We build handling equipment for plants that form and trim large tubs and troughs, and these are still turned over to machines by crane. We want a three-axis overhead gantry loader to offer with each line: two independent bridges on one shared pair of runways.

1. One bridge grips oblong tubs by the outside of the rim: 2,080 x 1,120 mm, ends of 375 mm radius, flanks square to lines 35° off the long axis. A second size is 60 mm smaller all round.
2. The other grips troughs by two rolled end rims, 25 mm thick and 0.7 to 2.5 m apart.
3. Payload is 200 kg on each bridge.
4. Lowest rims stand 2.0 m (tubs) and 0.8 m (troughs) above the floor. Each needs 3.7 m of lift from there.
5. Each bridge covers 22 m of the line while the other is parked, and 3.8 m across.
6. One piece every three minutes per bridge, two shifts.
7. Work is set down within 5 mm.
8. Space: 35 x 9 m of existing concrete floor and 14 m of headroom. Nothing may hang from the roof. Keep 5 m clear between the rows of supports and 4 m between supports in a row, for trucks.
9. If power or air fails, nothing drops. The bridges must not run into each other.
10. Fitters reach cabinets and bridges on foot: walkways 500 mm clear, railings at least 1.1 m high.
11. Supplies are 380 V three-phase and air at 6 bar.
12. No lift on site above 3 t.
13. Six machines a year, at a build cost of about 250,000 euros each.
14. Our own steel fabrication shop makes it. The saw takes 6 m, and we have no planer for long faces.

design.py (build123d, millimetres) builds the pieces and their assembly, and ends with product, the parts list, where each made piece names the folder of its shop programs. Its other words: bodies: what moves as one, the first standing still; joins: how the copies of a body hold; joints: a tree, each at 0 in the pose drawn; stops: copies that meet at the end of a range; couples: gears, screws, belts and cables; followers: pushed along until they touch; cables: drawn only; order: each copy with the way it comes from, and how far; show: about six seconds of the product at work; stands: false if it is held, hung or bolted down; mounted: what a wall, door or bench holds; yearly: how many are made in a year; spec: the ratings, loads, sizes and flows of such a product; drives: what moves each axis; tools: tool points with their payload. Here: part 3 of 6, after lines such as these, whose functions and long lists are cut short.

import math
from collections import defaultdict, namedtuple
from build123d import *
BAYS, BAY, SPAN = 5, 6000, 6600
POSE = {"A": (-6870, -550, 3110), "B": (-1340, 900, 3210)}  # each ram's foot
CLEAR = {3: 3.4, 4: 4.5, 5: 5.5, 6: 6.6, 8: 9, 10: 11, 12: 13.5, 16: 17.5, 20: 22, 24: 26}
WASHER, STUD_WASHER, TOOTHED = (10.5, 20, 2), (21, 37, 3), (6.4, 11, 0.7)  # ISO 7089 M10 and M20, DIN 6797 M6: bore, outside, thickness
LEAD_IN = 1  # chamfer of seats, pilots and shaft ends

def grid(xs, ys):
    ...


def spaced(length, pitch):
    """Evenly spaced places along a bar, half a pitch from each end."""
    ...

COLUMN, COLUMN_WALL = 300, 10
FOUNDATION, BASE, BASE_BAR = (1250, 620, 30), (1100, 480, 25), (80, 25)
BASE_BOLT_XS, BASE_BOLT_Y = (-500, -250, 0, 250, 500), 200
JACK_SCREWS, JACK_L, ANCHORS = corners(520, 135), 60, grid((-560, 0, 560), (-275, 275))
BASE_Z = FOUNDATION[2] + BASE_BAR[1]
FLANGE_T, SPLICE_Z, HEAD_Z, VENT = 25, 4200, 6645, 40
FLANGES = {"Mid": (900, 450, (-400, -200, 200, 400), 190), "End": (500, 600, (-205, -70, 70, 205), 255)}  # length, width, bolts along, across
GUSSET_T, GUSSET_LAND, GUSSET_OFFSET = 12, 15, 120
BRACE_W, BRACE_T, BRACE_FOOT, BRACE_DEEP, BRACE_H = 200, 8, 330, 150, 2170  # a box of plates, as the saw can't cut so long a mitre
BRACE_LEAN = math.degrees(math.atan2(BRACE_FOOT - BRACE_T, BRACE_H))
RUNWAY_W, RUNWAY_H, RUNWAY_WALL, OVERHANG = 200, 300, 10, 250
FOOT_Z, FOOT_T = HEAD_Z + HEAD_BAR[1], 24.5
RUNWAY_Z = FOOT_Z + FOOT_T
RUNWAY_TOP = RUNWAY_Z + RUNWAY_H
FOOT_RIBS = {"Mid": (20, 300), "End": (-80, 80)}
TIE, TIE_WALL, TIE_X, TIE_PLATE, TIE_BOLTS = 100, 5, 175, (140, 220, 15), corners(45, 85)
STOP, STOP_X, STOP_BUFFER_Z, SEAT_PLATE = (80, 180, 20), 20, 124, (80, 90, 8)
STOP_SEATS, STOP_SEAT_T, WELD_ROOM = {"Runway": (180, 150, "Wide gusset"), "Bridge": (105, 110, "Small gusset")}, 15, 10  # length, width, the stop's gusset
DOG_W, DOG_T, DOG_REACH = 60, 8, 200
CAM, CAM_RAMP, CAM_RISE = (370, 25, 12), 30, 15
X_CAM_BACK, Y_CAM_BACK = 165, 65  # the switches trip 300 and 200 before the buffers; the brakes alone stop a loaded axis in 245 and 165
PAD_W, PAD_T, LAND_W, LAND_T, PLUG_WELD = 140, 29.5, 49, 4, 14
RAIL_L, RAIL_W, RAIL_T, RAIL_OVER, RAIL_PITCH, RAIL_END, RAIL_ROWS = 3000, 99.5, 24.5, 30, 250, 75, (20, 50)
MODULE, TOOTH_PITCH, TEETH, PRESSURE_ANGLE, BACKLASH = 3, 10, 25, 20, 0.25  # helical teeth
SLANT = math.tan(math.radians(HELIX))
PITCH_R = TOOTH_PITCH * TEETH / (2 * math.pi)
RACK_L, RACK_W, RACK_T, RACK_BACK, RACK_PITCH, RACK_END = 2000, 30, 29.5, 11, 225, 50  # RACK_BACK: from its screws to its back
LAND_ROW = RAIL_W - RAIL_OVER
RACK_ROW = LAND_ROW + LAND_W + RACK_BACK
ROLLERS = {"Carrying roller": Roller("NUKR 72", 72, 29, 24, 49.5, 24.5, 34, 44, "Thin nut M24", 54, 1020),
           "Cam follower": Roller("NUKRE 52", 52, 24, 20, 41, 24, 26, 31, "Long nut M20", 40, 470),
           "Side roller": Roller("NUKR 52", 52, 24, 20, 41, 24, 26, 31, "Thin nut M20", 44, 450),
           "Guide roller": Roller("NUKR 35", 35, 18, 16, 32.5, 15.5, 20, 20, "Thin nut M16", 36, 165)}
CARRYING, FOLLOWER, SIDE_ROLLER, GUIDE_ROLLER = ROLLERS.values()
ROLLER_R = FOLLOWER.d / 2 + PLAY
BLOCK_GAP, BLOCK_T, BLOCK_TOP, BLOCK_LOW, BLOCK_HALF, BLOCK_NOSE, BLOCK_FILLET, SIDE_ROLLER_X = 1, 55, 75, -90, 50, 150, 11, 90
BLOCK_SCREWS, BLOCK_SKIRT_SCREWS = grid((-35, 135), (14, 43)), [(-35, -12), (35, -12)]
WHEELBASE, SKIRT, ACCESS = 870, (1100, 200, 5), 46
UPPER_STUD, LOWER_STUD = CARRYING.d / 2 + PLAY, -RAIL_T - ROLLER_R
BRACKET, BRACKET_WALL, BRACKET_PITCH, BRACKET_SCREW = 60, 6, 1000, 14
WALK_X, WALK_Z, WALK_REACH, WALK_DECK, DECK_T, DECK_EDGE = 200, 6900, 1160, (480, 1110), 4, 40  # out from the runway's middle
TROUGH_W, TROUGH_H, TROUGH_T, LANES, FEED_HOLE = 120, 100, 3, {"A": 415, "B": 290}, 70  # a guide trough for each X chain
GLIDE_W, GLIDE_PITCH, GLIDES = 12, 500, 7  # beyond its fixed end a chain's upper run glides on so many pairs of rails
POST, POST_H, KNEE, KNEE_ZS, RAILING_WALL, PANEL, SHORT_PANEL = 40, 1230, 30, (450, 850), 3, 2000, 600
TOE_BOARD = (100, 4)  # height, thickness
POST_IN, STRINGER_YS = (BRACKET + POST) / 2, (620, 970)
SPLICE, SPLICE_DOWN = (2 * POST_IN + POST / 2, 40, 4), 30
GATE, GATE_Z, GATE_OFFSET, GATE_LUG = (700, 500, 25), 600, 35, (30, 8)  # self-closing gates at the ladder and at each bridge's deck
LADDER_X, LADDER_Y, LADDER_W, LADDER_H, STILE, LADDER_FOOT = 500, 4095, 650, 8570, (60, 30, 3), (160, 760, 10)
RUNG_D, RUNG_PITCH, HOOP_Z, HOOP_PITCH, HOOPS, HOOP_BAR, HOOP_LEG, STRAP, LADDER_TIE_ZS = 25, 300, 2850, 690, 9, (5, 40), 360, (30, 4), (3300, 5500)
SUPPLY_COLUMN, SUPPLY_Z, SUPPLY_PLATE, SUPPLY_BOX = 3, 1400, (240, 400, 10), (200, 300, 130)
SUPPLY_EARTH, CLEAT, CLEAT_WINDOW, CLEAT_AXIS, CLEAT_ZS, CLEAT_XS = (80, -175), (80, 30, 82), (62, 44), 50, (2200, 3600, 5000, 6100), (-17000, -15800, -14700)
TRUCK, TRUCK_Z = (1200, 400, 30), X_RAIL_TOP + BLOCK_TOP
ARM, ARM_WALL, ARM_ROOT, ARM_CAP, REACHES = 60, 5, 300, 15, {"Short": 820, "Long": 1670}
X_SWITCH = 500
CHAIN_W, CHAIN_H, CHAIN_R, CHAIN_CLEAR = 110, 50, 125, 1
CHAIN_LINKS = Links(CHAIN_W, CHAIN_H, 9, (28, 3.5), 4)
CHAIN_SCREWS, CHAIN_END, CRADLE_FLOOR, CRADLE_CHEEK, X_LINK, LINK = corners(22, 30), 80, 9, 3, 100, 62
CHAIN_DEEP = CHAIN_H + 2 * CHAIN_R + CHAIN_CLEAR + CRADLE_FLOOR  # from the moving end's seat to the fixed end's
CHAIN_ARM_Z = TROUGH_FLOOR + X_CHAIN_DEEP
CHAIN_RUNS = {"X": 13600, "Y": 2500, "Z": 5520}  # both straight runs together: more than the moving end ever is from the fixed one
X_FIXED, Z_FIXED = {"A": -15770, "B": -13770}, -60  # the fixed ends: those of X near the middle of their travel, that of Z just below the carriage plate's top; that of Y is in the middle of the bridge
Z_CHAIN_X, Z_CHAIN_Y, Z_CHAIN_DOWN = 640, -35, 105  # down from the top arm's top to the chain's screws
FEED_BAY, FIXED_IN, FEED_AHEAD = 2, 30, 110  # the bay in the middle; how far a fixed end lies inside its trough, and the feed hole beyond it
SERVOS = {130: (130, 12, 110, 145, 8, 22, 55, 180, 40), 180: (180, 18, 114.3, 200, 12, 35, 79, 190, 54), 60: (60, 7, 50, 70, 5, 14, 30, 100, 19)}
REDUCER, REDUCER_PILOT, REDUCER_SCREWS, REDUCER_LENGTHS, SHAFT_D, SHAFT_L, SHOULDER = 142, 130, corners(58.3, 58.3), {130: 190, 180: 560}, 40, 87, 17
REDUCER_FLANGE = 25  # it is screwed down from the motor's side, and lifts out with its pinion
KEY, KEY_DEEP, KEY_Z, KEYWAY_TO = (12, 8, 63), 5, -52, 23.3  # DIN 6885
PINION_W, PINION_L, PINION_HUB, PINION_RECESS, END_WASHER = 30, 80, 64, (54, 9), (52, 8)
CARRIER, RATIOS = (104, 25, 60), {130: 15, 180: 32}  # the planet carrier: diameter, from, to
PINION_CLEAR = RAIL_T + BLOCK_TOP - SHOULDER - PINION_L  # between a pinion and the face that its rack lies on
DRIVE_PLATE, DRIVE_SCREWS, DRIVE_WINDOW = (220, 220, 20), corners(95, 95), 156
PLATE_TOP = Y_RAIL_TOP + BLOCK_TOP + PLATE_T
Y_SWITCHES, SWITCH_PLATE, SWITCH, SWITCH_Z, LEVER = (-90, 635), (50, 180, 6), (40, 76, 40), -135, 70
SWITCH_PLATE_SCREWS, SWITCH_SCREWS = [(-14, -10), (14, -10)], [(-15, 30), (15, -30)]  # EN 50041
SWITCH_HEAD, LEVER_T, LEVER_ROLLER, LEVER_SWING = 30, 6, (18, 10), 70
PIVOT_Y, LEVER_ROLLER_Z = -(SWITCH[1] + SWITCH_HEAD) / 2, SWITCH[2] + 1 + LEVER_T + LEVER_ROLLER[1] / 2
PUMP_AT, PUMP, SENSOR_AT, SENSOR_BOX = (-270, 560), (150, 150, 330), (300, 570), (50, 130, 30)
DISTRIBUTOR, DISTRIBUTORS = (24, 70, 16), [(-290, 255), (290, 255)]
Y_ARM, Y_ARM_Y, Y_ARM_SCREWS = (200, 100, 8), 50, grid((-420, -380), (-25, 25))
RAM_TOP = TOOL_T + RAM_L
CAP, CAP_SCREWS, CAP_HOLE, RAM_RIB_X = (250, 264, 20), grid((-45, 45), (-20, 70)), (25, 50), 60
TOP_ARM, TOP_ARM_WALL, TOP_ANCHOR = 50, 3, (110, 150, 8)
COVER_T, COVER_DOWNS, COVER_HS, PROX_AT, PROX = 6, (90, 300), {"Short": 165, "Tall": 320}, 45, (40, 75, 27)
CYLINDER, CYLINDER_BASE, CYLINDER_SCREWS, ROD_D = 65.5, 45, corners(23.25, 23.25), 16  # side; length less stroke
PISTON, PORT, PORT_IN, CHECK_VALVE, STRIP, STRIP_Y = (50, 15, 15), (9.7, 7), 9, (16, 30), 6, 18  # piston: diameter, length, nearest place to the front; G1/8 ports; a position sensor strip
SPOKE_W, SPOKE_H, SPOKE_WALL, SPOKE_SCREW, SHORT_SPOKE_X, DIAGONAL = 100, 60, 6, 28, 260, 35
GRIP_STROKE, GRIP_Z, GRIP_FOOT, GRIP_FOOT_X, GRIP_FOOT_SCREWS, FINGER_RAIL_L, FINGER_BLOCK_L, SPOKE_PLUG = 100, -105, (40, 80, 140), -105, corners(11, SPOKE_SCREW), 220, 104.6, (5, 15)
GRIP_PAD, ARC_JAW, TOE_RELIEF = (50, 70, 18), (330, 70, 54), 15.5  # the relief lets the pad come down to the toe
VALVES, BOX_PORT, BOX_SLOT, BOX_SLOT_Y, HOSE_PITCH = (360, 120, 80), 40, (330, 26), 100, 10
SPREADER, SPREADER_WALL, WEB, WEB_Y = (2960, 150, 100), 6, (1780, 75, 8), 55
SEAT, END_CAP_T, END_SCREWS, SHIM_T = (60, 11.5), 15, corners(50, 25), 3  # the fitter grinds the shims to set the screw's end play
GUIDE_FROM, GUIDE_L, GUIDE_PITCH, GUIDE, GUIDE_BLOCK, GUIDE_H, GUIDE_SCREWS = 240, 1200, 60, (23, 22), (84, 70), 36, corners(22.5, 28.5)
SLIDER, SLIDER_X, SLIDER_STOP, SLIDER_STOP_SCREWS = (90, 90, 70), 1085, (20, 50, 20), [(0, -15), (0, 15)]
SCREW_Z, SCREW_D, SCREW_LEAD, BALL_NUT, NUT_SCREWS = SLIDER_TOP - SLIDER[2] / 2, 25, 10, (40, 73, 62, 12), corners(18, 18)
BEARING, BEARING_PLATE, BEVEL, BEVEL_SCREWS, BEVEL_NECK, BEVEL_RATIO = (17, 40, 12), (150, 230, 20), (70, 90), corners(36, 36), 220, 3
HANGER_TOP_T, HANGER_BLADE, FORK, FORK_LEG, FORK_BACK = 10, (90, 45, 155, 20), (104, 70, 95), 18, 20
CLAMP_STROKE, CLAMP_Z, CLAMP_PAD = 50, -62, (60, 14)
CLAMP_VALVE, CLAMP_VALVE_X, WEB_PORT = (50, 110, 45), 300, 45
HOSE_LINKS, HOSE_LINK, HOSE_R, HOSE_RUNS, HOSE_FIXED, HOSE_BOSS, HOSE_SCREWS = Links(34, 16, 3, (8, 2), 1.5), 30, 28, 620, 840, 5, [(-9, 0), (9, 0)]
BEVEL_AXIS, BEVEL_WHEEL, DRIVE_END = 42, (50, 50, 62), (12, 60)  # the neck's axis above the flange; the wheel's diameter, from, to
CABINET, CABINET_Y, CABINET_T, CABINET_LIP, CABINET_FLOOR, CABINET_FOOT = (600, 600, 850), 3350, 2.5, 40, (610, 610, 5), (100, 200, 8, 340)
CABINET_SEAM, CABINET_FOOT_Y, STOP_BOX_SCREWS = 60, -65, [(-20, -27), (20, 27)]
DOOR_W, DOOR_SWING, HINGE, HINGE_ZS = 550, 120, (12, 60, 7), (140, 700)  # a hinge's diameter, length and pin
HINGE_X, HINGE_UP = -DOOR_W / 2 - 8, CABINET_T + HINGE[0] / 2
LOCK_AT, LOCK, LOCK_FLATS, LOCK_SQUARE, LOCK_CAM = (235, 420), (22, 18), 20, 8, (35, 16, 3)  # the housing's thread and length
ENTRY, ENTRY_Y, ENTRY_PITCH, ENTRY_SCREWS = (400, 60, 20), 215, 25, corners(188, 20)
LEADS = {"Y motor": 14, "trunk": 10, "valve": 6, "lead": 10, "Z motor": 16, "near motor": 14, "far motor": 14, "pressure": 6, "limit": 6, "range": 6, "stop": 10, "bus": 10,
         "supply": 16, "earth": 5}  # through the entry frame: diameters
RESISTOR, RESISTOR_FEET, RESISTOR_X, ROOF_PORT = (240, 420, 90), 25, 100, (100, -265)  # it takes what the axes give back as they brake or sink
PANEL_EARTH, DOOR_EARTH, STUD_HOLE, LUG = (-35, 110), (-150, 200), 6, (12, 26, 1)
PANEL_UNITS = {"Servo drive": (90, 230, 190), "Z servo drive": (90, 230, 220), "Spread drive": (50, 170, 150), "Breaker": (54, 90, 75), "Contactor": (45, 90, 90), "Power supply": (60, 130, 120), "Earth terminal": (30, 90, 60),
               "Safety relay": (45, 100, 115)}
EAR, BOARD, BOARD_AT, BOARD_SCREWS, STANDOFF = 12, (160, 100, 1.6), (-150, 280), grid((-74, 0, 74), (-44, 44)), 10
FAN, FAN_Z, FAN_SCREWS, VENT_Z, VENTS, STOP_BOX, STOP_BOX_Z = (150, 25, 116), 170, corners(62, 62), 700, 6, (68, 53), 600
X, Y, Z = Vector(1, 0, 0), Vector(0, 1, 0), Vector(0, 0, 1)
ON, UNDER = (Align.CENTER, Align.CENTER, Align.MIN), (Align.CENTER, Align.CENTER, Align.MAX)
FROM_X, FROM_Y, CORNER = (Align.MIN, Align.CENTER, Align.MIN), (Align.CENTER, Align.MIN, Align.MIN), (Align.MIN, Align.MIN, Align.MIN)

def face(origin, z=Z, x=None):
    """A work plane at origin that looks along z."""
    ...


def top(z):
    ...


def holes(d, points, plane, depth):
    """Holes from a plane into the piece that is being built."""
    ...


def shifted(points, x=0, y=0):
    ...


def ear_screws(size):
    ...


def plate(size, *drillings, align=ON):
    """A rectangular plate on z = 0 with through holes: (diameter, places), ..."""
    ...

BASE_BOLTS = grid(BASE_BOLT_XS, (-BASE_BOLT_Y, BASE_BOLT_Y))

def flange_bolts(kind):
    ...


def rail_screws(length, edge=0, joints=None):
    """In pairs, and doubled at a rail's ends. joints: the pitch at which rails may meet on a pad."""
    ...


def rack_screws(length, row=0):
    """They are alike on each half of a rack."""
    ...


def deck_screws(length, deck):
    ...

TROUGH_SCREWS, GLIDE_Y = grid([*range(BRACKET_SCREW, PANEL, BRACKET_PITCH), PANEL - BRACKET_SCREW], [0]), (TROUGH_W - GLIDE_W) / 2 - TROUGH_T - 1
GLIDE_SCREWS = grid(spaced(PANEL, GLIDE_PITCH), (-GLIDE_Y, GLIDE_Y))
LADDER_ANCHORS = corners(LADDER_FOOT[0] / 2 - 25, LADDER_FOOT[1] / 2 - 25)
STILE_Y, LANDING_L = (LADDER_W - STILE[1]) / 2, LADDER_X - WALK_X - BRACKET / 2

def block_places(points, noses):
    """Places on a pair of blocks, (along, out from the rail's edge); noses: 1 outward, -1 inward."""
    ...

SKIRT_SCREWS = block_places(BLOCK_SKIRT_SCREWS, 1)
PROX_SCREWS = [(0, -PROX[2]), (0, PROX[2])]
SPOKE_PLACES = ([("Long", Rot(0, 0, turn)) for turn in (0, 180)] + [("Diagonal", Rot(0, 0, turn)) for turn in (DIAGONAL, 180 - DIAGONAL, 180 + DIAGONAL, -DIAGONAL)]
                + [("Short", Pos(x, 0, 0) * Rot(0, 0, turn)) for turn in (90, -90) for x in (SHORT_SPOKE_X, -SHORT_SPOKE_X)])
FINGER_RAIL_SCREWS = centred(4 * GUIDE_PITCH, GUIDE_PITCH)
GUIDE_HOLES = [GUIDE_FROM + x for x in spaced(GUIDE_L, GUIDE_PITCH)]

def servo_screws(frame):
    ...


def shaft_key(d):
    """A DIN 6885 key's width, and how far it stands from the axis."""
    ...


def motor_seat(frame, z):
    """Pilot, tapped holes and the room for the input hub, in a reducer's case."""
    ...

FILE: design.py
def make_gate_hinge():
    """The pivot is the z axis."""
    (w, t), h = GATE_LUG, GATE[1]
    with BuildPart() as hinge:
        with Locations((-GATE_OFFSET, 0, -t)):
            Box(GATE_OFFSET + w / 2, w, h + 2 * t, align=FROM_X)
        with Locations((t - GATE_OFFSET, 0, -0.05)):
            Box(2 * GATE_OFFSET, w, h + 0.3, align=FROM_X, mode=Mode.SUBTRACT)
        holes(12.2, [(0, 0)], top(h + t), h + 2 * t)
    return hinge.part


def make_gate_leaf():
    length, h, bar = GATE
    with BuildPart() as leaf:
        with BuildSketch(Plane.XZ), Locations(((length - bar) / 2, h / 2)):
            Rectangle(length, h)
            Rectangle(length - 2 * bar, h - 2 * bar, mode=Mode.SUBTRACT)
        extrude(amount=bar / 2, both=True)
        with Locations(top(h / 2)):
            Cylinder(6, h + 2 * GATE_LUG[1])
    return leaf.part


def make_proximity_switch():
    side, length, ear = PROX
    with BuildPart() as switch:
        Box(side, side, length, align=ON)
        Box(side, 2 * ear + 12, 5, align=ON)
        holes(CLEAR[5], PROX_SCREWS, top(5), 5)
    return switch.part


def eared_box(size, screw):
    """A unit that stands on z = 0, held by an ear at each end."""
    with BuildPart() as unit:
        Box(*size, align=ON)
        Box(size[0] * 0.8, size[1] + 2 * EAR + 4, 3, align=ON)
        holes(CLEAR[screw], ear_screws(size), top(3), 3)
    return unit.part


def make_panel_unit(name):
    w, h, d = PANEL_UNITS[name]
    with BuildPart() as unit:
        add(eared_box((w, h, d), 5))
        with Locations((0, h / 2, d), (0, -h / 2, d)):
            Box(w, 30, 40, mode=Mode.SUBTRACT)  # the steps that hold its terminals
    return unit.part


def make_oil_pump():
    w, d, h = PUMP
    with BuildPart() as pump:
        add(eared_box((w, d, h * 0.65), 6))
        with BuildSketch(top(h * 0.65)):
            RectangleRounded(w - 10, d - 10, 15)
        extrude(amount=h * 0.35)
    return pump.part


def make_supply_box():
    with BuildPart() as box:
        add(eared_box(SUPPLY_BOX, 6))
        with Locations((0, 40, SUPPLY_BOX[2])):
            Cylinder(32, 10, align=ON)
            Box(14, 70, 32, align=ON)  # the isolator's handle
        with Locations((-40, -80, SUPPLY_BOX[2])):
            Cylinder(14.75, 20, align=ON)
            with Locations(top(20)):
                Cylinder(20, 19, align=ON)  # the stop button on the floor
            with Locations((80, 0)):
                Cylinder(14.75, 12, align=ON)  # reset
        with Locations(face((-55, -SUPPLY_BOX[1] / 2, 75), -Y)):
            Cylinder(45, 90, align=ON)  # IEC 60309 inlet, 63 A
        with Locations(face((50, -SUPPLY_BOX[1] / 2, 65), -Y)):
            Cylinder(13, 30, align=ON)  # air inlet, G1/2
    return box.part


def make_valve_terminal():
    length, w, h = VALVES
    with BuildPart() as terminal:
        add(eared_box((w, length, h / 2), 5))
        with Locations(top(h / 2)), GridLocations(0, 3 * HOSE_PITCH, 1, len(SPOKE_PLACES)):
            Box(w - 10, 3 * HOSE_PITCH - 4, h / 2, align=ON)
    return terminal.part


def make_sensor_box():
    return eared_box(SENSOR_BOX, 6)


def make_oil_distributor():
    return eared_box(DISTRIBUTOR, 6)


def make_brake_resistor():
    """A slotted guard on two feet."""
    w, length, h = RESISTOR
    with BuildPart() as resistor:
        add(eared_box(RESISTOR, 5))
        Box(w, length - 6, RESISTOR_FEET, align=ON, mode=Mode.SUBTRACT)
        with Locations(top(h)), GridLocations(0, 24, 1, 16):
            Box(w - 40, 8, 4, mode=Mode.SUBTRACT)
    return resistor.part


def hinge_pin(play, mode):
    d, length, pin = HINGE
    Cylinder(pin / 2 + play, length / 2 - 8, align=ON, mode=mode)
    with Locations(top(length / 2 - 8)):
        Cylinder(pin / 2 + 1 + play, 3 + 2 * play, mode=mode)


def make_hinge_base():
    """The pin is the z axis; the foot stands on the cabinet, which lies toward +y."""
    d, length, _ = HINGE
    with BuildPart() as base:
        Cylinder(d / 2, length / 2, align=UNDER)
        Box(d - 2, HINGE_UP, length / 2, align=(Align.CENTER, Align.MIN, Align.MAX))
        with Locations(Rot(0, 0, -DOOR_SWING)):
            Box(2 * d, d / 2, length / 2, align=(Align.MIN, Align.MIN, Align.MAX))  # the open door's stop
        hinge_pin(0, Mode.ADD)
    return base.part


def make_hinge_leaf():
    d, length, _ = HINGE
    with BuildPart() as leaf:
        with Locations(top(0.05)):
            Cylinder(d / 2, length / 2, align=ON)
            Box(2 * d, d / 2, length / 2, align=CORNER)
        hinge_pin(0.05, Mode.SUBTRACT)
    return leaf.part


def lock_insert(play, mode):
    with Locations(top(5)):
        Cylinder(6 + play, LOCK[1] + 5.1, align=UNDER, mode=mode)
    Cylinder(8 + play, 4 + 2 * play, mode=mode)


def make_lock_housing():
    """Its collar sits on z = 0."""
    d, length = LOCK
    with BuildPart() as housing:
        Cylinder(d / 2, length, align=UNDER)
        Box(d, LOCK_FLATS, length, align=UNDER, mode=Mode.INTERSECT)
        Cylinder(14, 5, align=ON)
        lock_insert(0.05, Mode.SUBTRACT)
    return housing.part


def make_lock_insert():
    with BuildPart() as insert:
        lock_insert(0, Mode.ADD)
        Box(LOCK_SQUARE, LOCK_SQUARE, LOCK[1] + LOCK_CAM[2], align=UNDER)
        Box(5, 5, 6, align=ON)
        with Locations(top(6)):
            Box(5, 50, 22, align=ON)  # the wing knob, which is also the door's handle
        holes(6, [(0, 0)], flipped(-LOCK[1] - LOCK_CAM[2]), 12)
    return insert.part


def make_lock_cam():
    """It is cranked, to reach behind the cabinet's lip."""
    (reach, w, t), hub, lip = LOCK_CAM, -LOCK[1] - 0.1, -2 * CABINET_T - 0.1
    with BuildPart() as cam:
        with BuildSketch(Plane.XZ):
            Polygon((-w / 2, hub), (-w / 2, hub - t), (18 + t, hub - t), (18 + t, lip - t), (reach, lip - t), (reach, lip), (18, lip), (18, hub), align=None)
        extrude(amount=w / 2, both=True)
        Box(LOCK_SQUARE, LOCK_SQUARE, reach, align=UNDER, mode=Mode.SUBTRACT)
    return cam.part


def make_clamp_valve():
    return eared_box(CLAMP_VALVE, 5)


ENTRY_XS = {name: (k - (len(LEADS) - 1) / 2) * ENTRY_PITCH for k, name in enumerate(LEADS)}


def make_entry_frame():
    return plate(ENTRY, (CLEAR[5], ENTRY_SCREWS), *[(d + 0.2, [(ENTRY_XS[name], 0)]) for name, d in LEADS.items()])


def make_filter_fan():
    side, t, _ = FAN
    with BuildPart() as fan:
        Box(side, side, t, align=ON)
        with Locations(top(t)), GridLocations(0, 14, 1, 7):
            Box(side - 46, 7, 2 * t, mode=Mode.SUBTRACT)
        holes(CLEAR[4], FAN_SCREWS, top(t), t)
    return fan.part


def make_stop_station():
    side, h = STOP_BOX
    with BuildPart() as station:
        Box(side, side, h, align=ON)
        with Locations(top(h)):
            Cylinder(14.75, 20, align=ON)
        with Locations(top(h + 20)):
            Cylinder(20, 19, align=ON)
        holes(CLEAR[4], STOP_BOX_SCREWS, top(h), h)
        holes(9, STOP_BOX_SCREWS, top(h), h - 6)
    return station.part


def cylinder_ports(stroke, pulls):
    """Along a cylinder's +x side: the port that grips, and the one that lets go."""
    return [-PORT_IN, PORT_IN - CYLINDER_BASE - stroke][::1 if pulls else -1]


def make_cylinder_body(stroke, pulls):
    """Its front is on z = 0, and the rod comes out upward."""
    length, (grips, opens) = CYLINDER_BASE + stroke, cylinder_ports(stroke, pulls)
    with BuildPart() as body:
        with BuildSketch():
            RectangleRounded(CYLINDER, CYLINDER, 6)
        extrude(amount=-length)
        with Locations(face((CYLINDER / 2, 0, opens), X)):
            Cylinder(7, CHECK_VALVE[1], align=ON)  # a push-in tee, which also feeds the check valve's pilot
        with Locations(face((CYLINDER / 2, STRIP_Y, -length / 2), X)):
            Box(STRIP, stroke, STRIP, align=ON)
        holes(PORT[0], [(0, 0)], face((CYLINDER / 2, 0, grips), X), PORT[1])
        holes(6.8, CYLINDER_SCREWS, top(0), length)
        if pulls:
            holes(8, CYLINDER_SCREWS, top(0), 18)
        holes(ROD_D + 0.06, [(0, 0)], top(0), PISTON[2])
        holes(PISTON[0], [(0, 0)], top(-PISTON[2]), PISTON[1] + stroke)
    return body.part


def piston_rod(back, reach):
    """back: how far the piston stands from its front stop."""
    with Locations(top(-PISTON[2] - back)):
        Cylinder(PISTON[0] / 2 - 0.05, PISTON[1], align=UNDER)
        Cylinder(ROD_D / 2, PISTON[2] + back + reach, align=ON)


GRIP_FRONT = GRIP_FOOT_X - GRIP_FOOT[0] / 2
GRIP_REACH = GRIP_STROKE / 2 + GRIP_PAD[2] - GRIP_FRONT


def make_grip_rod():
    """Run out, as when the finger is open."""
    with BuildPart() as rod:
        piston_rod(0, GRIP_REACH)
        holes(10, [(0, 0)], top(GRIP_REACH), 18)
    return rod.part


def make_check_valve():
    with BuildPart() as valve:
        Cylinder(CHECK_VALVE[0] / 2, CHECK_VALVE[1], align=ON)
        Cylinder(PORT[0] / 2, PORT[1] - 1, align=UNDER)
    return valve.part


def make_spoke_plug():
    with BuildPart() as plug:
        with BuildSketch():
            RectangleRounded(SPOKE_W, SPOKE_H, 2 * SPOKE_WALL)
        extrude(amount=SPOKE_PLUG[0])
        with BuildSketch():
            RectangleRounded(SPOKE_W - 2 * SPOKE_WALL, SPOKE_H - 2 * SPOKE_WALL, SPOKE_WALL)
        extrude(amount=-SPOKE_PLUG[1])
    return plug.part


def guide_section(play):
    w, h = GUIDE
    with BuildSketch() as section:
        Rectangle(w + 2 * play, h + play, align=(Align.CENTER, Align.MIN))
        with Locations((-w / 2 - play, h / 2), (w / 2 + play, h / 2)):
            Rectangle(6, 7 - 2 * play, mode=Mode.SUBTRACT)
    return section.sketch


def make_guide_rail():
    with BuildPart() as rail:
        extrude(face((GUIDE_FROM, 0, 0), X) * guide_section(0), GUIDE_L)
        holes(7, grid(GUIDE_HOLES, [0]), top(GUIDE[1]), GUIDE[1])
        holes(11, grid(GUIDE_HOLES, [0]), top(GUIDE[1]), 9)
    return rail.part

def make_finger_rail():
    with BuildPart() as rail:
        extrude(face((0, 0, 0), X) * guide_section(0), FINGER_RAIL_L / 2, both=True)
        holes(6, FINGER_RAIL_SCREWS, flipped(), 12)
    return rail.part


def make_guide_carriage(length):
    with BuildPart() as carriage:
        with Locations(top(5.5)):
            Box(length, GUIDE_BLOCK[1], GUIDE_H - 5.5, align=ON)
        extrude(face((0, 0, 0), X) * guide_section(0.03), length, both=True, mode=Mode.SUBTRACT)
        holes(8, GUIDE_SCREWS, top(GUIDE_H), 14)
    return carriage.part


PLATE_X = SPREADER[0] / 2 + END_CAP_T + SHIM_T  # the bearing plates' inner faces


def make_ball_screw():
    """Along x; its left end is keyed for the reducer."""
    (bore, _, width), (d, length) = BEARING, DRIVE_END
    with BuildPart() as screw:
        Cylinder(SCREW_D / 2, 2 * (PLATE_X - 5), rotation=(0, 90, 0))
        Cylinder(bore / 2 + 2.5, 2 * PLATE_X, rotation=(0, 90, 0))  # these shoulders touch the inner rings only
        Cylinder(bore / 2 + 0.005, 2 * (PLATE_X + width), rotation=(0, 90, 0))
        chamfer([screw.edges().sort_by(Axis.X)[end] for end in (0, -1)], LEAD_IN / 2)
        with Locations(face((-PLATE_X - width, 0, 0), -X)):
            Cylinder(d / 2, length, align=ON)
            with Locations(top(length)):
                Box(shaft_key(d)[1], shaft_key(d)[0], 40, align=(Align.MIN, Align.CENTER, Align.MAX))
    return screw.part


def make_ball_nut():
    d, length, flange, t = BALL_NUT
    with BuildPart() as nut:
        Cylinder(flange / 2, t, align=ON)
        Cylinder(d / 2 - 0.01, length, align=UNDER)
        holes(SCREW_D + 0.1, [(0, 0)], top(t), length + t)
        holes(CLEAR[6], NUT_SCREWS, top(t), t)
    return nut.part


def make_bearing_ring(inner):
    bore, outside, width = BEARING
    with BuildPart() as ring:
        Cylinder(12.2 if inner else outside / 2, width, align=ON)
        Cylinder(bore / 2 if inner else 12.23, width, align=ON, mode=Mode.SUBTRACT)
    return ring.part


def make_bevel_case():
    """Its flange sits on z = 0, and its neck rises along +y to the motor."""
    side, flange = BEVEL
    seat = face((0, BEVEL_NECK, BEVEL_AXIS), Y)
    with BuildPart() as case:
        Box(flange, flange, 8, align=ON)
        Box(side - 10, side, side + 10, align=ON)
        with Locations(seat):
            Box(60, 60, BEVEL_NECK - side / 2, align=UNDER)
        holes(CLEAR[6], BEVEL_SCREWS, top(8), 8)
        holes(28.06, [(0, 0)], top(side), side)
        holes(BEVEL_WHEEL[0] + 2, [(0, 0)], top(BEVEL_WHEEL[2] + 0.05), BEVEL_WHEEL[2] - BEVEL_WHEEL[1] + 0.1)
        holes(15, [(0, 0)], seat, BEVEL_NECK - 14)
        with Locations(seat):
            motor_seat(60, 0)
    return case.part


def make_bevel_output():
    d = DRIVE_END[0]
    with BuildPart() as sleeve:
        Cylinder(14, BEVEL[0] - 2, align=ON)
        with Locations(top(BEVEL_WHEEL[1])):
            Cylinder(BEVEL_WHEEL[0] / 2, BEVEL_WHEEL[2] - BEVEL_WHEEL[1], align=ON)
        Cylinder(d / 2, BEVEL[0], align=ON, mode=Mode.SUBTRACT)
        Box(shaft_key(d)[1] + 0.3, shaft_key(d)[0], BEVEL[0], align=FROM_X, mode=Mode.SUBTRACT)
    return sleeve.part


def make_clamp_rod():
    with BuildPart() as rod:
        piston_rod(CLAMP_STROKE, FORK_LEG + 2)
        with Locations(top(FORK_LEG + 2)):
            Cylinder(5, CLAMP_PAD[1] - 2, align=ON)
    return rod.part


# ---- Energy chains. A chain rolls between its two ends, and its last link is pinned in the cradle.
def fixed_end(axis, side):
    """How far a chain's fixed end lies from its moving end, on the side away from the loop."""
    x, y, z = POSE[side]
    return {"X": x - X_FIXED[side], "Y": -y - Y_ARM_Y, "Z": PLATE_TOP + Z_FIXED - (z + RAM_TOP + CAP[2] + TOP_ARM - Z_CHAIN_DOWN)}[axis]


def chain_line(axis, side):
    """A chain's middle line. The moving end is under the origin; it runs along -x, turns down round the loop and comes back."""
    end, level = fixed_end(axis, side), -CHAIN_H / 2
    loop = [((end - CHAIN_RUNS[axis]) / 2 - CHAIN_R * math.sin(math.radians(turn)), level - CHAIN_R * (1 - math.cos(math.radians(turn)))) for turn in range(0, 181, 30)]
    return [(CHAIN_END / 2, level), *loop, (end, level - 2 * CHAIN_R)]


def chain_links(line, link, size, last_bar=None):
    """Side plates and cross bars along a line; the first two links are open, for the cables."""
    line, inside, step = [Vector(*point) for point in line], size.w / 2 - size.side, size.side / 3
    pins = [a + (b - a) * k / n for a, b in zip(line, line[1:]) for n in [max(round((b - a).length / link), 1)] for k in range(n)] + line[-1:]
    links = [(Location((a + b) / 2, math.degrees(math.atan2((b - a).Y, (b - a).X))), (b - a).length) for a, b in zip(pins, pins[1:])]
    with BuildSketch() as inner:
        add([place * SlotCenterToCenter(length, size.h - 2, mode=Mode.PRIVATE) for place, length in links[::2]])
    with BuildSketch() as outer:
        add([place * SlotCenterToCenter(length, size.h, mode=Mode.PRIVATE) for place, length in links[1::2]])
    with BuildSketch() as bars:
        add([place * Pos(0, way * (size.h / 2 - size.recess - size.bar[1] / 2)) * Rectangle(*size.bar, mode=Mode.PRIVATE) for place, _ in links[2:last_bar] for way in (-1, 1)])
    sides = [extrude(top(way * (inside + out)) * plates.sketch, 2 * step, dir=way * Z) for way in (-1, 1) for out, plates in ((0, inner), (step, outer))]
    return sides + [extrude(top(-inside - 1.5 * step) * bars.sketch, size.w - size.side, dir=Z)]


def make_chain(axis, side):
    line = chain_line(axis, side)
    links = chain_links(line[:-1], X_LINK, CHAIN_LINKS) if axis == "X" else chain_links(line, LINK, CHAIN_LINKS)
    with BuildPart() as chain:
        Box(CHAIN_END, 6, CHAIN_W - 2 * CHAIN_LINKS.side + 4, align=(Align.CENTER, Align.MAX, Align.CENTER))  # the end bracket
        holes(CLEAR[6], CHAIN_SCREWS, face((0, 0, 0), Y), 6)
        add(links)
    return chain.part


RUN_SCREWS = shifted(CHAIN_SCREWS, CHAIN_END / 2)


def make_lower_run(side):
    """It lies on y = 0, from its fixed end along x."""
    (loop, _), (end, _) = chain_line("X", side)[-2:]
    links = chain_links([(end - loop, CHAIN_H / 2), (0, CHAIN_H / 2)], X_LINK, CHAIN_LINKS, last_bar=-1)
    with BuildPart() as run:
        Box(CHAIN_END, CRADLE_FLOOR, CHAIN_W - CHAIN_LINKS.side, align=(Align.MIN, Align.MIN, Align.CENTER))
        holes(6, RUN_SCREWS, face((0, 0, 0), -Y), CRADLE_FLOOR)
        add(links)
    return run.part


def hose_chain_line():
    """From a slider, outward round the loop and back to the fixed end."""
    loop = (HOSE_RUNS + HOSE_FIXED - SLIDER_X) / 2
    return [(-HOSE_LINK / 2, 0), *[(loop + HOSE_R * math.sin(math.radians(turn)), HOSE_R * (math.cos(math.radians(turn)) - 1)) for turn in range(0, 181, 45)], (HOSE_FIXED - SLIDER_X, -2 * HOSE_R)]


def make_hose_chain():
    links, (w, h, *_) = chain_links(hose_chain_line(), HOSE_LINK, HOSE_LINKS), HOSE_LINKS
    with BuildPart() as chain:
        add(links)
        for side in (top(w / 2), flipped(-w / 2)):
            with Locations(side):
                Box(HOSE_LINK, h + 2, HOSE_BOSS, align=UNDER)
            holes(4, HOSE_SCREWS, side, HOSE_BOSS)
    return chain.part


def make_glide_rail():
    """It is as high as the chain, and ramped at both ends."""
    with BuildPart() as rail:
        Box(PANEL - 2, GLIDE_W, CHAIN_H, align=FROM_X)
        chamfer(rail.edges().filter_by(Axis.Y).group_by(Axis.Z)[-1], 3)
        holes(6, grid(spaced(PANEL, GLIDE_PITCH), [0]), flipped(), 14)
    return rail.part


def make_chain_cradle():
    """The fixed end's bracket; the chain lies along x."""
    w = CHAIN_W + 2 * CHAIN_CLEAR
    with BuildPart() as cradle:
        Box(CHAIN_END, w + 2 * CRADLE_CHEEK, CRADLE_FLOOR + CHAIN_H, align=ON)
        with Locations(top(CRADLE_FLOOR)):
            Box(CHAIN_END, w, CHAIN_H, align=ON, mode=Mode.SUBTRACT)
        holes(6, CHAIN_SCREWS, top(CRADLE_FLOOR), CRADLE_FLOOR)
    return cradle.part


# ============================================================ Putting it together
COPIES, BODIES = defaultdict(list), defaultdict(list, frame=[])
JOINS, JOINTS, STOPS, COUPLES, FOLLOWERS, DRIVES, TOOLS, MOUNTED, GROUPS, FASTENERS = [], [], [], [], [], [], [], [], [], {}
STANDARDS = {"Cap screw": "ISO4762", "Hex bolt": "ISO4017", "Button screw": "ISO7380", "Countersunk screw": "ISO10642"}
HERE = Location()


def listed(vector):
    return [round(value, 4) for value in vector]


def located(place):
    return place.location if isinstance(place, Plane) else place


def halves(points):
    return [point for point in points if point[1] <= 0], [point for point in points if point[1] > 0]


class Site:
    """A frame of reference, the body that pieces put there move with, and the steps of the group that they belong to."""

    def __init__(self, frame, body, steps):
        self.frame, self.body, self.steps = frame, body, steps

    def at(self, place=HERE, body=None):
        return Site(self.frame * located(place), body or self.body, self.steps)

    def aside(self, place=HERE, body=None):
        """A group that is built by itself, and fitted later."""
        return Site(self.frame * located(place), body or self.body, [])

    def around(self, *turns):
        return [self.at(Rot(0, 0, turn)) for turn in turns]

    def point(self, *point):
        return listed((self.frame * Pos(*point)).position)

    def way(self, vector):
        return listed((self.frame * Pos(vector)).position - self.frame.position)

    def copy(self, name, place=HERE, body=None):
        COPIES[name].append(self.frame * located(place))
        BODIES[body or self.body].append(f"{name}-{len(COPIES[name])}")
        return BODIES[body or self.body][-1]

    def step(self, copies, way=Z, travel=50):
        self.steps.append({"put": copies, "from": self.way(way), "travel": travel})
        return copies

    def put(self, name, *places, way=Z, travel=50, weld=()):
        copies = self.step([self.copy(name, place) for place in places or [HERE]], way, travel)
        JOINS.extend([copy, other, "weld"] for copy in copies for other in weld)
        return copies

    def fit(self, group, way=Z, travel=100, sideways=None, **more):
        """sideways: the last short move, which brings a pinion into mesh or slides it along its teeth."""
        GROUPS.append(f"group {len(GROUPS) + 1}")
        self.steps.append({"group": GROUPS[-1], "steps": group.steps})
        route = {"path": [self.way(sideways), self.way(way * travel)]} if sideways else {"from": self.way(way), "travel": travel}
        self.steps.append({"put": ["@" + GROUPS[-1]], **route, **more})

    def screw(self, d, length, points, plane=Plane.XY, kind="Cap screw", further=5):
        name = f"{kind} M{d}x{length}"
        FASTENERS[name] = (kind, d, length)
        return self.at(plane).put(name, *[Pos(*point) for point in points], travel=length + further)

    def by_way_of(self, *moves):
        """The last step takes several straight moves, from its place outward."""
        self.steps[-1] = {"put": self.steps[-1]["put"], "path": [self.way(move) for move in moves]}

    def press(self, name, into, *places, way=Z, travel=50):
        JOINS.extend([copy, into, "press"] for copy in self.put(name, *places, way=way, travel=travel))

    def clinch(self, d, sheet, points, plane):
        """Nuts on the face of a sheet that plane lies in."""
        self.at(plane).press(f"Clinch nut M{d}", sheet, *[Pos(*point) for point in points], travel=5)

    def earth(self, length):
        """A ring lug under a screw of its own, on bare metal."""
        self.put("Earth lug", travel=5)
        self.put("Toothed washer", top(LUG[2]), travel=5)
        self.screw(6, length, [(0, 0)], top(LUG[2] + TOOTHED[2]))
        return self

    def bolt_round(self, d, length, points, plane, further=200):
        """Bolts round a column, from beyond its gussets: one side after the other."""
        for half in halves(points):
            self.screw(d, length, half, plane, "Hex bolt", further)

    def slide(self, name, axis, ends, stops, **more):
        """A slide on this site's body; it moves the body of its own name."""
        JOINTS.append({"name": name, "type": "slide", "on": self.body, "moves": name, "at": self.point(0, 0, 0), "axis": self.way(axis), "range": list(ends), **more})
        STOPS.extend({"joint": name, "at": end, "between": pair} for end, pair in zip(ends, stops))

    def hinge(self, name, axis=Z, **more):
        """A hinge on this site's body; without a range it turns all round."""
        JOINTS.append({"name": name, "type": "hinge", "on": self.body, "moves": name, "at": self.point(0, 0, 0), "axis": self.way(axis), **more})


def rib(out, across, z, up=1):
    """The place of a gusset that stands on z, or hangs from it, with its back at x = out."""
    return face((out, across + up * GUSSET_T / 2, z), -up * Y, X)


def flipped(z=0):
    return face((0, 0, z), -Z)


def behind(plane, t):
    """The far face of a sheet under plane; x stays, and y turns round."""
    return face(plane.origin - plane.z_dir * t, -plane.z_dir, plane.x_dir)


def mirrored(points):
    return [(x, -y) for x, y in points]


# ---- Columns
SUPPLIES = []  # the supply box and its earth lug


def gussets(site, names, z, up, weld):
    for name, turns in zip(names, ((0, 180), (90, 270))):
        for side in site.around(*turns) if name else []:
            side.put(name, *[rib(COLUMN / 2, y, z, up) for y in (-GUSSET_OFFSET, GUSSET_OFFSET)], way=X + up * Z, weld=weld)


def anchor_down(site, foot, name, points):
    """The shear reverses with every move, so resin is pressed through each anchor's washer until it fills the plate's hole"""
    MOUNTED.append(foot)
    JOINS.extend([anchor, foot, "glue"] for anchor in site.put(name, *[Pos(*point) for point in points], travel=100))


def column(hall, k, row):
    kind, turn = "End" if k in (0, BAYS) else "Mid", Rot(0, 0, 90 if row > 0 else 0)
    ribs = ("Small gusset", "Wide gusset") if kind == "End" else ("Long gusset", "Small gusset")
    site, floor = hall.at(Pos(-k * BAY, row * SPAN / 2)), BASE_Z + BASE[2]
    anchor_down(site.at(turn), site.put("Foundation plate", turn)[0], "Column anchor", ANCHORS)
    site.at(turn).put("Base bar", *[Pos(0, y, FOUNDATION[2]) for y in (-BASE_BOLT_Y, BASE_BOLT_Y)])

    lower = site.aside()
    base = lower.put("Base plate", turn * Pos(0, 0, BASE_Z))
    shaft = lower.put("Lower column", Pos(0, 0, floor), weld=base)
    for side in lower.at(turn).around(0, 180):
        cheeks = side.put("Brace cheek", *[face((COLUMN / 2, y, floor), -Y) for y in (BRACE_W / 2 - 5, 5 + BRACE_T - BRACE_W / 2)], way=X + Z, weld=base + shaft)
        side.put("Brace back", Pos(COLUMN / 2 + BRACE_FOOT, 0, floor) * Rot(0, -BRACE_LEAN, 0) * face((0, 0, 2), X, Z).location, way=X, weld=cheeks)
    gussets(lower.at(turn), (None, "Small gusset"), floor, 1, base + shaft)
    flange = lower.put(f"{kind} flange", Pos(0, 0, SPLICE_Z - FLANGE_T), weld=shaft)
    gussets(lower, ribs, SPLICE_Z - FLANGE_T, -1, flange + shaft)
    supply = face((COLUMN / 2, 0, SUPPLY_Z), X)
    if (k, row) == (SUPPLY_COLUMN, 1):
        lower.put("Supply plate", supply, way=X, weld=shaft)
        lower.put("Cable cleat", *[face((COLUMN / 2, 0, z), X) for z in CLEAT_ZS if z < SPLICE_Z], way=X, weld=shaft)
    lower.at(turn).screw(20, JACK_L, JACK_SCREWS, top(FOUNDATION[2] + JACK_L), "Hex bolt")
    site.fit(lower)
    site.at(turn).bolt_round(24, 75, BASE_BOLTS, top(floor), BRACE_H)
    if (k, row) == (SUPPLY_COLUMN, 1):
        box = site.at(supply.offset(SUPPLY_PLATE[2]))
        box.put("Supply box")
        box.screw(6, 12, ear_screws(SUPPLY_BOX), top(3))
        SUPPLIES.extend([box, box.at(Pos(*SUPPLY_EARTH) * Rot(0, 0, 90)).earth(10)])

    upper = site.aside()
    flange = upper.put(f"{kind} flange", Pos(0, 0, SPLICE_Z))
    shaft = upper.put("Upper column", Pos(0, 0, SPLICE_Z + FLANGE_T), weld=flange)
    gussets(upper, ribs, SPLICE_Z + FLANGE_T, 1, flange + shaft)
    flange = upper.put(f"{kind} flange", Pos(0, 0, HEAD_Z - FLANGE_T), weld=shaft)
    gussets(upper, ribs, HEAD_Z - FLANGE_T, -1, flange + shaft)
    if (k, row) == (SUPPLY_COLUMN, 1):
        upper.put("Cable cleat", *[face((COLUMN / 2, 0, z), X) for z in CLEAT_ZS if z > SPLICE_Z], way=X, weld=shaft)
    site.fit(upper)
    site.bolt_round(20, 80, flange_bolts(kind), top(SPLICE_Z + FLANGE_T))
    for half in halves(flange_bolts(kind)):
        site.at(flipped(SPLICE_Z - FLANGE_T)).put("Nut M20", *[Pos(*point) for point in half], travel=200)
    site.put(f"{kind} head bar", *[Pos(0, side * FLANGES[kind][3], HEAD_Z) for side in (-1, 1)])


# ---- Runways
def lengths(line, whole, lapped):
    """The middle and the length of each bar of a line. A lapped line has a half at each end, so that no joint lies over a column."""
    bars = [whole // 2, *[whole] * (line // whole - 1), whole // 2] if lapped else [whole] * (line // whole)
    return [(sum(bars[:k]) + (length - line) / 2, length) for k, length in enumerate(bars)]


def lay_track(site, line, rack=True):
    """Rails and racks on a line of pads, whose middle is the site's origin."""
    racks = []
    for x, length in lengths(line, RAIL_L, line > BAY):
        rail = site.at(Pos(x, -RAIL_OVER, PAD_T))
        rail.put("Flat rail" if length == RAIL_L else "Half rail")
        rail.screw(10, 45, rail_screws(length, RAIL_OVER), top(RAIL_T), "Countersunk screw")
    for x, length in lengths(line, RACK_L, line > BAY) * rack:
        bar = site.at(Pos(x, RACK_ROW, PAD_T))
        racks += bar.put("Rack" if length == RACK_L else "Half rack", way=Y)
        bar.screw(8, 45, rack_screws(length), top(RACK_T))
    return racks


def weld_pad(site, name, beam):
    site.put("Track land", Pos(0, LAND_ROW, PAD_T), weld=site.put(name, weld=beam))


def seated(site, place, beam):
    """A seat plate on a beam, and the site on top of it."""
    return site.at(place).put("Seat plate", weld=beam), site.at(place.offset(SEAT_PLATE[2]))


def end_stop(site, kind, beam):
    """It faces -x, and its gusset stands behind it."""
    seat = site.put(f"{kind} stop seat", Pos(-WELD_ROOM), weld=beam)
    stop = site.put("End stop", face((0, 0, STOP_SEAT_T), X), weld=seat)
    site.put(STOP_SEATS[kind][2], rib(STOP[2], 0, STOP_SEAT_T), travel=200, weld=seat + stop)
    return stop[0]


def bracket_on(site, name, place, beam):
    seat, on_seat = seated(site, place, beam)
    return on_seat.put(name, weld=seat)[0]


def switch_dog(site, place, beam, edge):
    """edge: from the beam's face to the edge of the plate that carries the switch."""
    seat, on_seat = seated(site, place, beam)
    dog = on_seat.put("Switch dog", face((0, 0, 0), Y, -X), weld=seat)
    return site.at(place).put("Switch cam", Pos(0, DOG_T, edge + SWITCH_PLATE[2] + LEVER_ROLLER_Z - CAM[2] / 2), way=Y, weld=dog)[0]


LEVER_DOWN = -SWITCH_Z - PIVOT_Y + LEVER + LEVER_ROLLER[0] / 2 - CAM_RISE + CAM[1] + DOG_T  # from a switch plate's top to a dog's underside
X_ENDS = (REACHES["Short"] - BAYS * BAY - STOP_X, STOP_X - REACHES["Short"])  # where bridge A's and bridge B's rams stand at the end stops
X_DOGS = (X_ENDS[0] - X_SWITCH + X_CAM_BACK, X_ENDS[1] + X_SWITCH - X_CAM_BACK)
X_CAMS = {}
BRACKET_XS = [WALK_X - k * BRACKET_PITCH for k in range(BAYS * BAY // BRACKET_PITCH + 1)]


def runway(hall, row):
    site, stops, brackets = hall.at(Pos(0, row * SPAN / 2)), [], {}
    track = Pos(0, row * RUNWAY_W / 2, RUNWAY_TOP) * Rot(0, 0, 90 + 90 * row)
    for bay in range(BAYS):
        weldment, middle = site.aside(), -(bay + 0.5) * BAY
        out = {0: 1, BAYS - 1: -1}.get(bay)  # the way in which an end beam overhangs
        way = -out if out else 1
        start = face((middle - way * (BAY / 2 - 1), 0, RUNWAY_Z + RUNWAY_H / 2), way * X, -row * Y)
        beam = weldment.put("End runway" if out else "Mid runway", start)
        stub = weldment.put("Runway stub", start.offset(-OVERHANG - 1), way=out * X, weld=beam) if out else []
        for side in (-1, 1):
            kind = "End" if side == out else "Mid"
            end = weldment.at(Pos(middle + side * BAY / 2) * Rot(0, 0, 90 + 90 * side))  # its x runs into the bay
            foot = end.put(f"{kind} foot", Pos(1 if kind == "Mid" else 0, 0, FOOT_Z), way=-Z, weld=beam + stub * (kind == "End"))
            for turn, x in grid((-1, 1), FOOT_RIBS[kind]):
                end.at(Rot(0, 0, 90 * turn)).put("Wide gusset" if kind == "End" else "Small gusset", rib(RUNWAY_W / 2, -turn * x, RUNWAY_Z), way=X + Z, weld=(beam if x > 0 else stub) + foot)
        weld_pad(weldment.at(Pos(middle) * track), "Rack pad", beam)
        if out:
            stops.append(end_stop(weldment.at(Pos(middle + out * (BAY / 2 + STOP_X), 0, RUNWAY_TOP) * Rot(0, 0, 90 - 90 * out)), "Runway", stub))
        if row > 0:
            xs = [x for x in BRACKET_XS if abs(x - middle) < BAY / 2 or (bay == 0 and x > 0)]
            brackets.update({x: bracket_on(weldment, "Runway bracket", face((x, RUNWAY_W / 2, WALK_Z + BRACKET / 2), Y, -X), stub if x > 0 else beam) for x in xs})
            if out:
                X_CAMS[out] = switch_dog(weldment, face((X_DOGS[out > 0], -RUNWAY_W / 2, TRUCK_Z + TRUCK[2] - LEVER_DOWN), -Y), beam, (TRUCK[1] - RUNWAY_W) / 2)
            if bay == FEED_BAY:
                weldment.put("Cable cleat", *[face((x, 0, RUNWAY_Z), -Z, Y) for x in CLEAT_XS], way=-Z, weld=beam)
        site.fit(weldment)
    for k in range(BAYS + 1):
        site.bolt_round(20, 130, flange_bolts("End" if k in (0, BAYS) else "Mid"), face((-k * BAY, 0, HEAD_Z - FLANGE_T), -Z))
    racks = lay_track(site.at(Pos(-BAYS * BAY / 2) * track), BAYS * BAY)[::row]  # from the right
    return racks, stops, brackets


def end_tie(hall, x):
    site = hall.at(Pos(x, 0, RUNWAY_Z + RUNWAY_H / 2))
    tie, seat = site.aside(), face((0, SPAN / 2 - RUNWAY_W / 2, 0), -Y)
    bar = []
    for end in tie.around(0, 180):
        bar = end.put("End tie", face((0, 0, 0), Y), way=Y, weld=bar)
        end.put("Tie plate", seat, way=Y, weld=bar)
    site.fit(tie, travel=400)
    for end in site.around(0, 180):
        end.screw(10, 25, TIE_BOLTS, seat.offset(TIE_PLATE[2]), "Hex bolt")


# ---- Walkways
def railing(site, length, brackets, inside=1):
    """A panel along x, whose end posts stand beside the first and the last bracket; the deck lies toward inside * y."""
    panel, kind = site.aside(), "{}" if length == PANEL else "Short {}"
    rail = panel.put(kind.format("top rail").capitalize(), face((2, 0, POST_H + POST / 2), X))
    xs = [POST_IN, length / 2, length - POST_IN] if length == PANEL else [POST_IN, length - POST_IN]
    posts = [panel.put(*(("Middle post", Pos(x, 0, BRACKET)) if x == length / 2 else ("Railing post", Pos(x))), way=-Z, weld=rail)[0] for x in xs]
    for k, x in enumerate(xs[:-1]):
        panel.put(kind.format("knee rail").capitalize(), *[face((x + POST / 2, 0, z), X) for z in KNEE_ZS], way=Y, weld=posts[k:k + 2])
    panel.put(kind.format("toe board").capitalize(), Pos(2, inside * (POST + TOE_BOARD[1]) / 2, BRACKET + DECK_T), way=inside * Y, weld=posts)
    site.fit(panel)
    JOINS.extend([post, bracket, "weld"] for post, bracket in zip(posts, brackets))
    return posts


def splice(site, panel, next_panel):
    """It ties the end posts of the two panels that meet at this site."""
    site.put("Splice plate", face((0, POST / 2, POST_H - SPLICE_DOWN), Y), way=Y, weld=[panel[0], next_panel[-1]])


def gate(site, name, post):
    """The site is a railing post's foot; the gate shuts along x, and opens toward -y, over the deck."""
    pivot = site.at(Pos(POST / 2 + GATE_OFFSET, 0, GATE_Z))
    hinge, _ = pivot.step([pivot.copy("Gate hinge"), pivot.copy("Gate leaf", body=name)], way=X)
    JOINS.append([hinge, post, "weld"])
    pivot.hinge(name, -Z, range=[0, 90])


def deck(site, name, length, edges):
    sheet = site.put(name, Pos(0, 0, BRACKET))[0]
    site.screw(6, 12, deck_screws(length, edges), top(BRACKET + DECK_T), "Button screw")
    return sheet


def fixed_walkway(hall, brackets):
    site = hall.at(Pos(0, SPAN / 2, WALK_Z))
    for right, left in zip(BRACKET_XS, BRACKET_XS[1:]):
        site.put("Stringer", *[face((left + BRACKET / 2, y, BRACKET - POST / 2), X) for y in STRINGER_YS], weld=[brackets[left], brackets[right]])
    for side, x in grid("BA", BRACKET_XS[2::2]):
        beyond = (X_FIXED[side] - FIXED_IN - x) // PANEL  # troughs from the one that holds the fixed end
        kind = {0: "Anchor", 1: "Feed"}.get(beyond, "Glide" if 0 < beyond <= GLIDES else "Chain")
        lane = site.at(Pos(x, LANES[side], BRACKET))
        lane.put(f"{kind} trough", way=Y, travel=900)
        lane.screw(6, 12, TROUGH_SCREWS, top(TROUGH_T), "Button screw")
        if 0 < beyond <= GLIDES:
            lane.put("Glide rail", *[Pos(0, y, TROUGH_T) for y in (-GLIDE_Y, GLIDE_Y)], travel=TROUGH_H)
            lane.screw(6, 12, GLIDE_SCREWS, flipped(), "Button screw", further=2 * BRACKET)
        if kind == "Feed":
            site.put("Trough grommet", Pos(X_FIXED[side] - FEED_AHEAD, LANES[side], BRACKET + TROUGH_T), travel=10)
    for x in BRACKET_XS[2::2]:
        deck(site.at(Pos(x)), "Runway deck", PANEL, WALK_DECK)
    return site


def fixed_railing(site, brackets):
    edge, last = site.at(Pos(0, WALK_REACH - POST / 2)), BRACKET_XS[-1]
    panels = [railing(edge.at(Pos(x)), PANEL, [brackets[x + k * BRACKET_PITCH] for k in range(3)], -1) for x in BRACKET_XS[2::2]]
    for x, *pair in zip(BRACKET_XS[2::2], panels, panels[1:]):
        splice(edge.at(Pos(x)), *pair)
    railing(site.at(Pos(last - POST_IN, WALK_REACH - POST) * Rot(0, 0, -90)), SHORT_PANEL, [brackets[last]] * 2)
    gate(edge.at(Pos(WALK_X - POST_IN) * Rot(0, 0, -90)), "ladder gate", panels[0][-1])


def ladder(hall, bracket):
    site = hall.at(Pos(LADDER_X, LADDER_Y))
    frame, middle = site.aside(), STILE[0] / 2
    foot = frame.put("Ladder foot", Pos(middle))
    lower, splice = frame.put("Ladder stile", *[Pos(middle, y, LADDER_FOOT[2]) for y in (-STILE_Y, STILE_Y)], weld=foot), LADDER_FOOT[2] + LADDER_H / 2
    stiles = [frame.put("Ladder stile", Pos(middle, y, splice), weld=[below])[0] for y, below in zip((-STILE_Y, STILE_Y), lower)]
    for z in range(WALK_Z + BRACKET - RUNG_D, 0, -RUNG_PITCH)[:-1]:
        frame.put("Ladder rung", face((middle, STILE[1] - LADDER_W / 2, z), Y), way=X, weld=stiles if z > splice else lower)
    hoops = [frame.put("Cage hoop", Pos(0, 0, z), way=X, travel=100, weld=stiles if z > splice else lower)[0] for z in range(HOOP_Z, HOOP_Z + HOOPS * HOOP_PITCH, HOOP_PITCH)]
    for side in frame.at(Pos(HOOP_LEG)).around(-90, -45, 0, 45, 90):
        side.put("Cage strap", face((LADDER_W / 2 + HOOP_BAR[0], 0, HOOP_Z - HOOP_BAR[1] / 2), X, Z), way=X, weld=hoops)
    bars = [frame.put("Landing bar", face((0, y, WALK_Z + BRACKET / 2), -X), way=-X, weld=[stile])[0] for y, stile in zip((-STILE_Y, STILE_Y), stiles)]
    frame.put("Landing plate", Pos(WALK_X + 2 - LADDER_X, 0, WALK_Z + BRACKET), weld=bars)
    site.fit(frame, way=X)
    anchor_down(site, foot[0], "Ladder anchor", shifted(LADDER_ANCHORS, middle))
    JOINS.extend([bar, bracket, "weld"] for bar in bars)
    for z, shaft, stile in zip(LADDER_TIE_ZS, ("Lower column", "Upper column"), (lower[0], stiles[0])):
        seat, _ = seated(hall, face((COLUMN / 2, SPAN / 2 + 85, z), X), [f"{shaft}-{BAYS + 2}"])
        hall.put("Ladder tie", Pos(COLUMN / 2 + SEAT_PLATE[2], SPAN / 2, z), way=X - Y, weld=[stile] + seat)


# ---- Rollers, switches and drives
def stud_roller(site, name):
    """Its collar sits on this site's xy plane."""
    roller = ROLLERS[name]
    site.put(name, travel=roller.length + 5)
    seat = site.at(flipped(-roller.grip))
    if roller is FOLLOWER:
        seat.put("Stud washer", travel=60)
        seat = seat.at(top(STUD_WASHER[2]))
    seat.put(roller.nut, travel=60)


def roller_blocks(site, noses, seat):
    """A pair of blocks under a plate; the site's x runs along the rail's upper outer edge."""
    for end in (-1, 1):
        hand, block = end * noses, site.aside(Pos(end * WHEELBASE / 2))
        block.put("Right roller block" if hand > 0 else "Left roller block")
        for z, name in ((UPPER_STUD, "Carrying roller"), (LOWER_STUD, "Cam follower")):
            stud_roller(block.at(face((0, BLOCK_GAP, z), -Y)), name)
        stud_roller(block.at(face((hand * SIDE_ROLLER_X, ROLLER_R, BLOCK_GAP), -Z)), "Side roller")
        site.fit(block, way=Y, travel=120)
    site.screw(10, seat + 20, block_places(BLOCK_SCREWS, noses), top(BLOCK_TOP + seat))


def skirt(site):
    outside = site.at(face((0, BLOCK_GAP + BLOCK_T, 0), Y, -X))
    outside.put("Skirt")
    outside.screw(8, 20, SKIRT_SCREWS, top(SKIRT[2]))


def switch_seat(site):
    """A strip that hangs on a plate's edge; the site's origin is in the plate's top."""
    site.put("Switch plate")
    site.screw(6, 20, SWITCH_PLATE_SCREWS, top(SWITCH_PLATE[2]))
    return site.at(Pos(0, SWITCH_Z, SWITCH_PLATE[2]))


def lever_switch(site, name, cam, back):
    """The cam swings the roller toward back * x."""
    seat = switch_seat(site)
    pivot = seat.at(Pos(0, PIVOT_Y))
    _, lever = seat.step([seat.copy("Lever switch"), pivot.copy("Switch lever", body=name)])
    seat.screw(5, 45, SWITCH_SCREWS, top(SWITCH[2]))
    pivot.hinge(name, back * Z, range=[0, LEVER_SWING])
    FOLLOWERS.append({"joint": name, "between": [lever, cam], "toward": -1})
    return seat


def motor(site, kind, frame, rotor, turn):
    """A servo on its reducer's seat; turn points its plug."""
    case = site.at(Rot(0, 0, turn))
    parts = site.step([case.copy(f"{kind} motor"), site.copy(f"{kind} rotor", body=rotor)], travel=SERVOS[frame][6] + 10)
    screw, flange = SERVOS[frame][4], SERVOS[frame][1]
    site.screw(screw, {5: 16, 8: 25, 12: 40}[screw], servo_screws(frame), top(flange))
    return parts, case


def geared_pinion(site, name, frame, gap):
    """A reducer with its pinion, on a mount. The site's x points at the rack, which has a gap between two teeth at the point gap."""
    kind, length = {130: "Travel", 180: "Lift"}[frame], REDUCER_LENGTHS[frame]
    rise = PINION_CLEAR + (PINION_W - RACK_T) / 2  # from the middle of the rack's teeth to that of the pinion's
    aside = ((site.frame.inverse() * Pos(*gap)).position.Y + SLANT * rise + TOOTH_PITCH / 2) % TOOTH_PITCH - TOOTH_PITCH / 2
    shaft = site.at(Rot(0, 0, math.degrees(aside / PITCH_R)), f"{name} pinion")
    gears = site.step([site.copy(f"{kind} reducer"), shaft.copy(f"{kind} reducer output"), site.copy(f"{kind} reducer input", Pos(0, 0, length), f"{name} rotor")], travel=SHAFT_L + 10)
    for side in site.around(90, 270):
        side.screw(10, 45, halves(REDUCER_SCREWS)[1], top(REDUCER_FLANGE))
        side.by_way_of(Z * 50, Y * 40)
    shaft.put("Parallel key", face((SHAFT_D / 2 - KEY_DEEP, 0, KEY_Z), X), way=X, travel=10)
    pinion = shaft.put("Pinion", Pos(0, 0, -SHOULDER - PINION_L), way=-Z, travel=PINION_L)
    washer = shaft.at(flipped(PINION_RECESS[1] - SHOULDER - PINION_L))
    washer.put("End washer", travel=20)
    washer.screw(12, 30, [(0, 0)], top(END_WASHER[1]), "Countersunk screw")
    site.hinge(f"{name} pinion")
    site.hinge(f"{name} rotor")
    COUPLES.append({"follows": f"{name} rotor", "drive": f"{name} pinion", "ratio": RATIOS[frame], "between": [gears[2], gears[1]], "unit": True})
    return pinion[0]

def mesh(site, name, joint, axis, pinion, rack):
    """axis: the way in which the rack passes the pinion as the joint goes forward."""
    COUPLES.append({"follows": f"{name} pinion", "drive": joint, "ratio": round(math.degrees(Vector(site.way(Y)).dot(axis) / PITCH_R), 4), "between": [pinion, rack]})


def travel_drive(site, name, gap, t, turn):
    """An upright drive in the window of a plate of thickness t; the site lies in the plate's underside."""
    drive = site.aside()
    drive.put("Drive plate", Pos(0, 0, -DRIVE_PLATE[2]))
    pinion = geared_pinion(drive, name, 130, gap)
    site.fit(drive, way=-Z, travel=REDUCER_LENGTHS[130] + 10)
    site.put("Washer", *[Pos(*point, t) for point in DRIVE_SCREWS], travel=5)
    site.screw(10, t + 20, DRIVE_SCREWS, top(t + WASHER[2]))
    return pinion, *motor(site.at(Pos(0, 0, REDUCER_LENGTHS[130])), "Travel", 130, f"{name} rotor", turn)


def drive(joint, by, newtons, speed, peak=2.5, brake=True):
    DRIVES.append({"joint": joint, "by": by, "rated": newtons, "peak": round(peak * newtons), "speed": speed, "brake": brake})


def rack_force(watts, rpm, frame):
    """Rated force and speed at a rack, behind a reducer that loses 6 %."""
    speed = rpm / 60 / RATIOS[frame] * TEETH * TOOTH_PITCH
    return round(0.94 * watts / speed * 1000, -1), round(speed)


def moving_end(site, name, way, travel):
    """The site's origin is on the end's bracket, with y out of it and the chain along -x."""
    site.put(name, way=way, travel=travel)
    site.screw(6, 12, CHAIN_SCREWS, face((0, -6, 0), -Y))
    return site


def x_chain(walkway, bridge, side):
    run = walkway.at(face((X_FIXED[side], LANES[side], BRACKET + TROUGH_T), -Y))
    run.steps.append({"put": [run.copy(f"X lower run {side}")], "path": [listed(Z * (TROUGH_H + 5)), listed(Y * 900)]})
    run.screw(6, 12, RUN_SCREWS, face((0, -TROUGH_T, 0), -Y), "Button screw")
    return moving_end(bridge.at(face((0, SPAN / 2 + LANES[side], CHAIN_ARM_Z), Y, -X)), f"X chain {side}", -X, 400)


def chain(site, axis, side, fixed_to, sheet, way=Z, travel=400):
    """sheet: what the cradle's screws pass."""
    moving_end(site, f"{axis} chain {side}", way, travel)
    cradle = site.at(face((fixed_end(axis, side) - CHAIN_END / 2, -CHAIN_DEEP, 0), Y), fixed_to)
    cradle.put("Chain cradle", way=X, travel=CHAIN_END + CHAIN_H)
    cradle.screw(6, 12 if sheet < 5 else 16, CHAIN_SCREWS, flipped(-sheet), "Button screw")
    return site
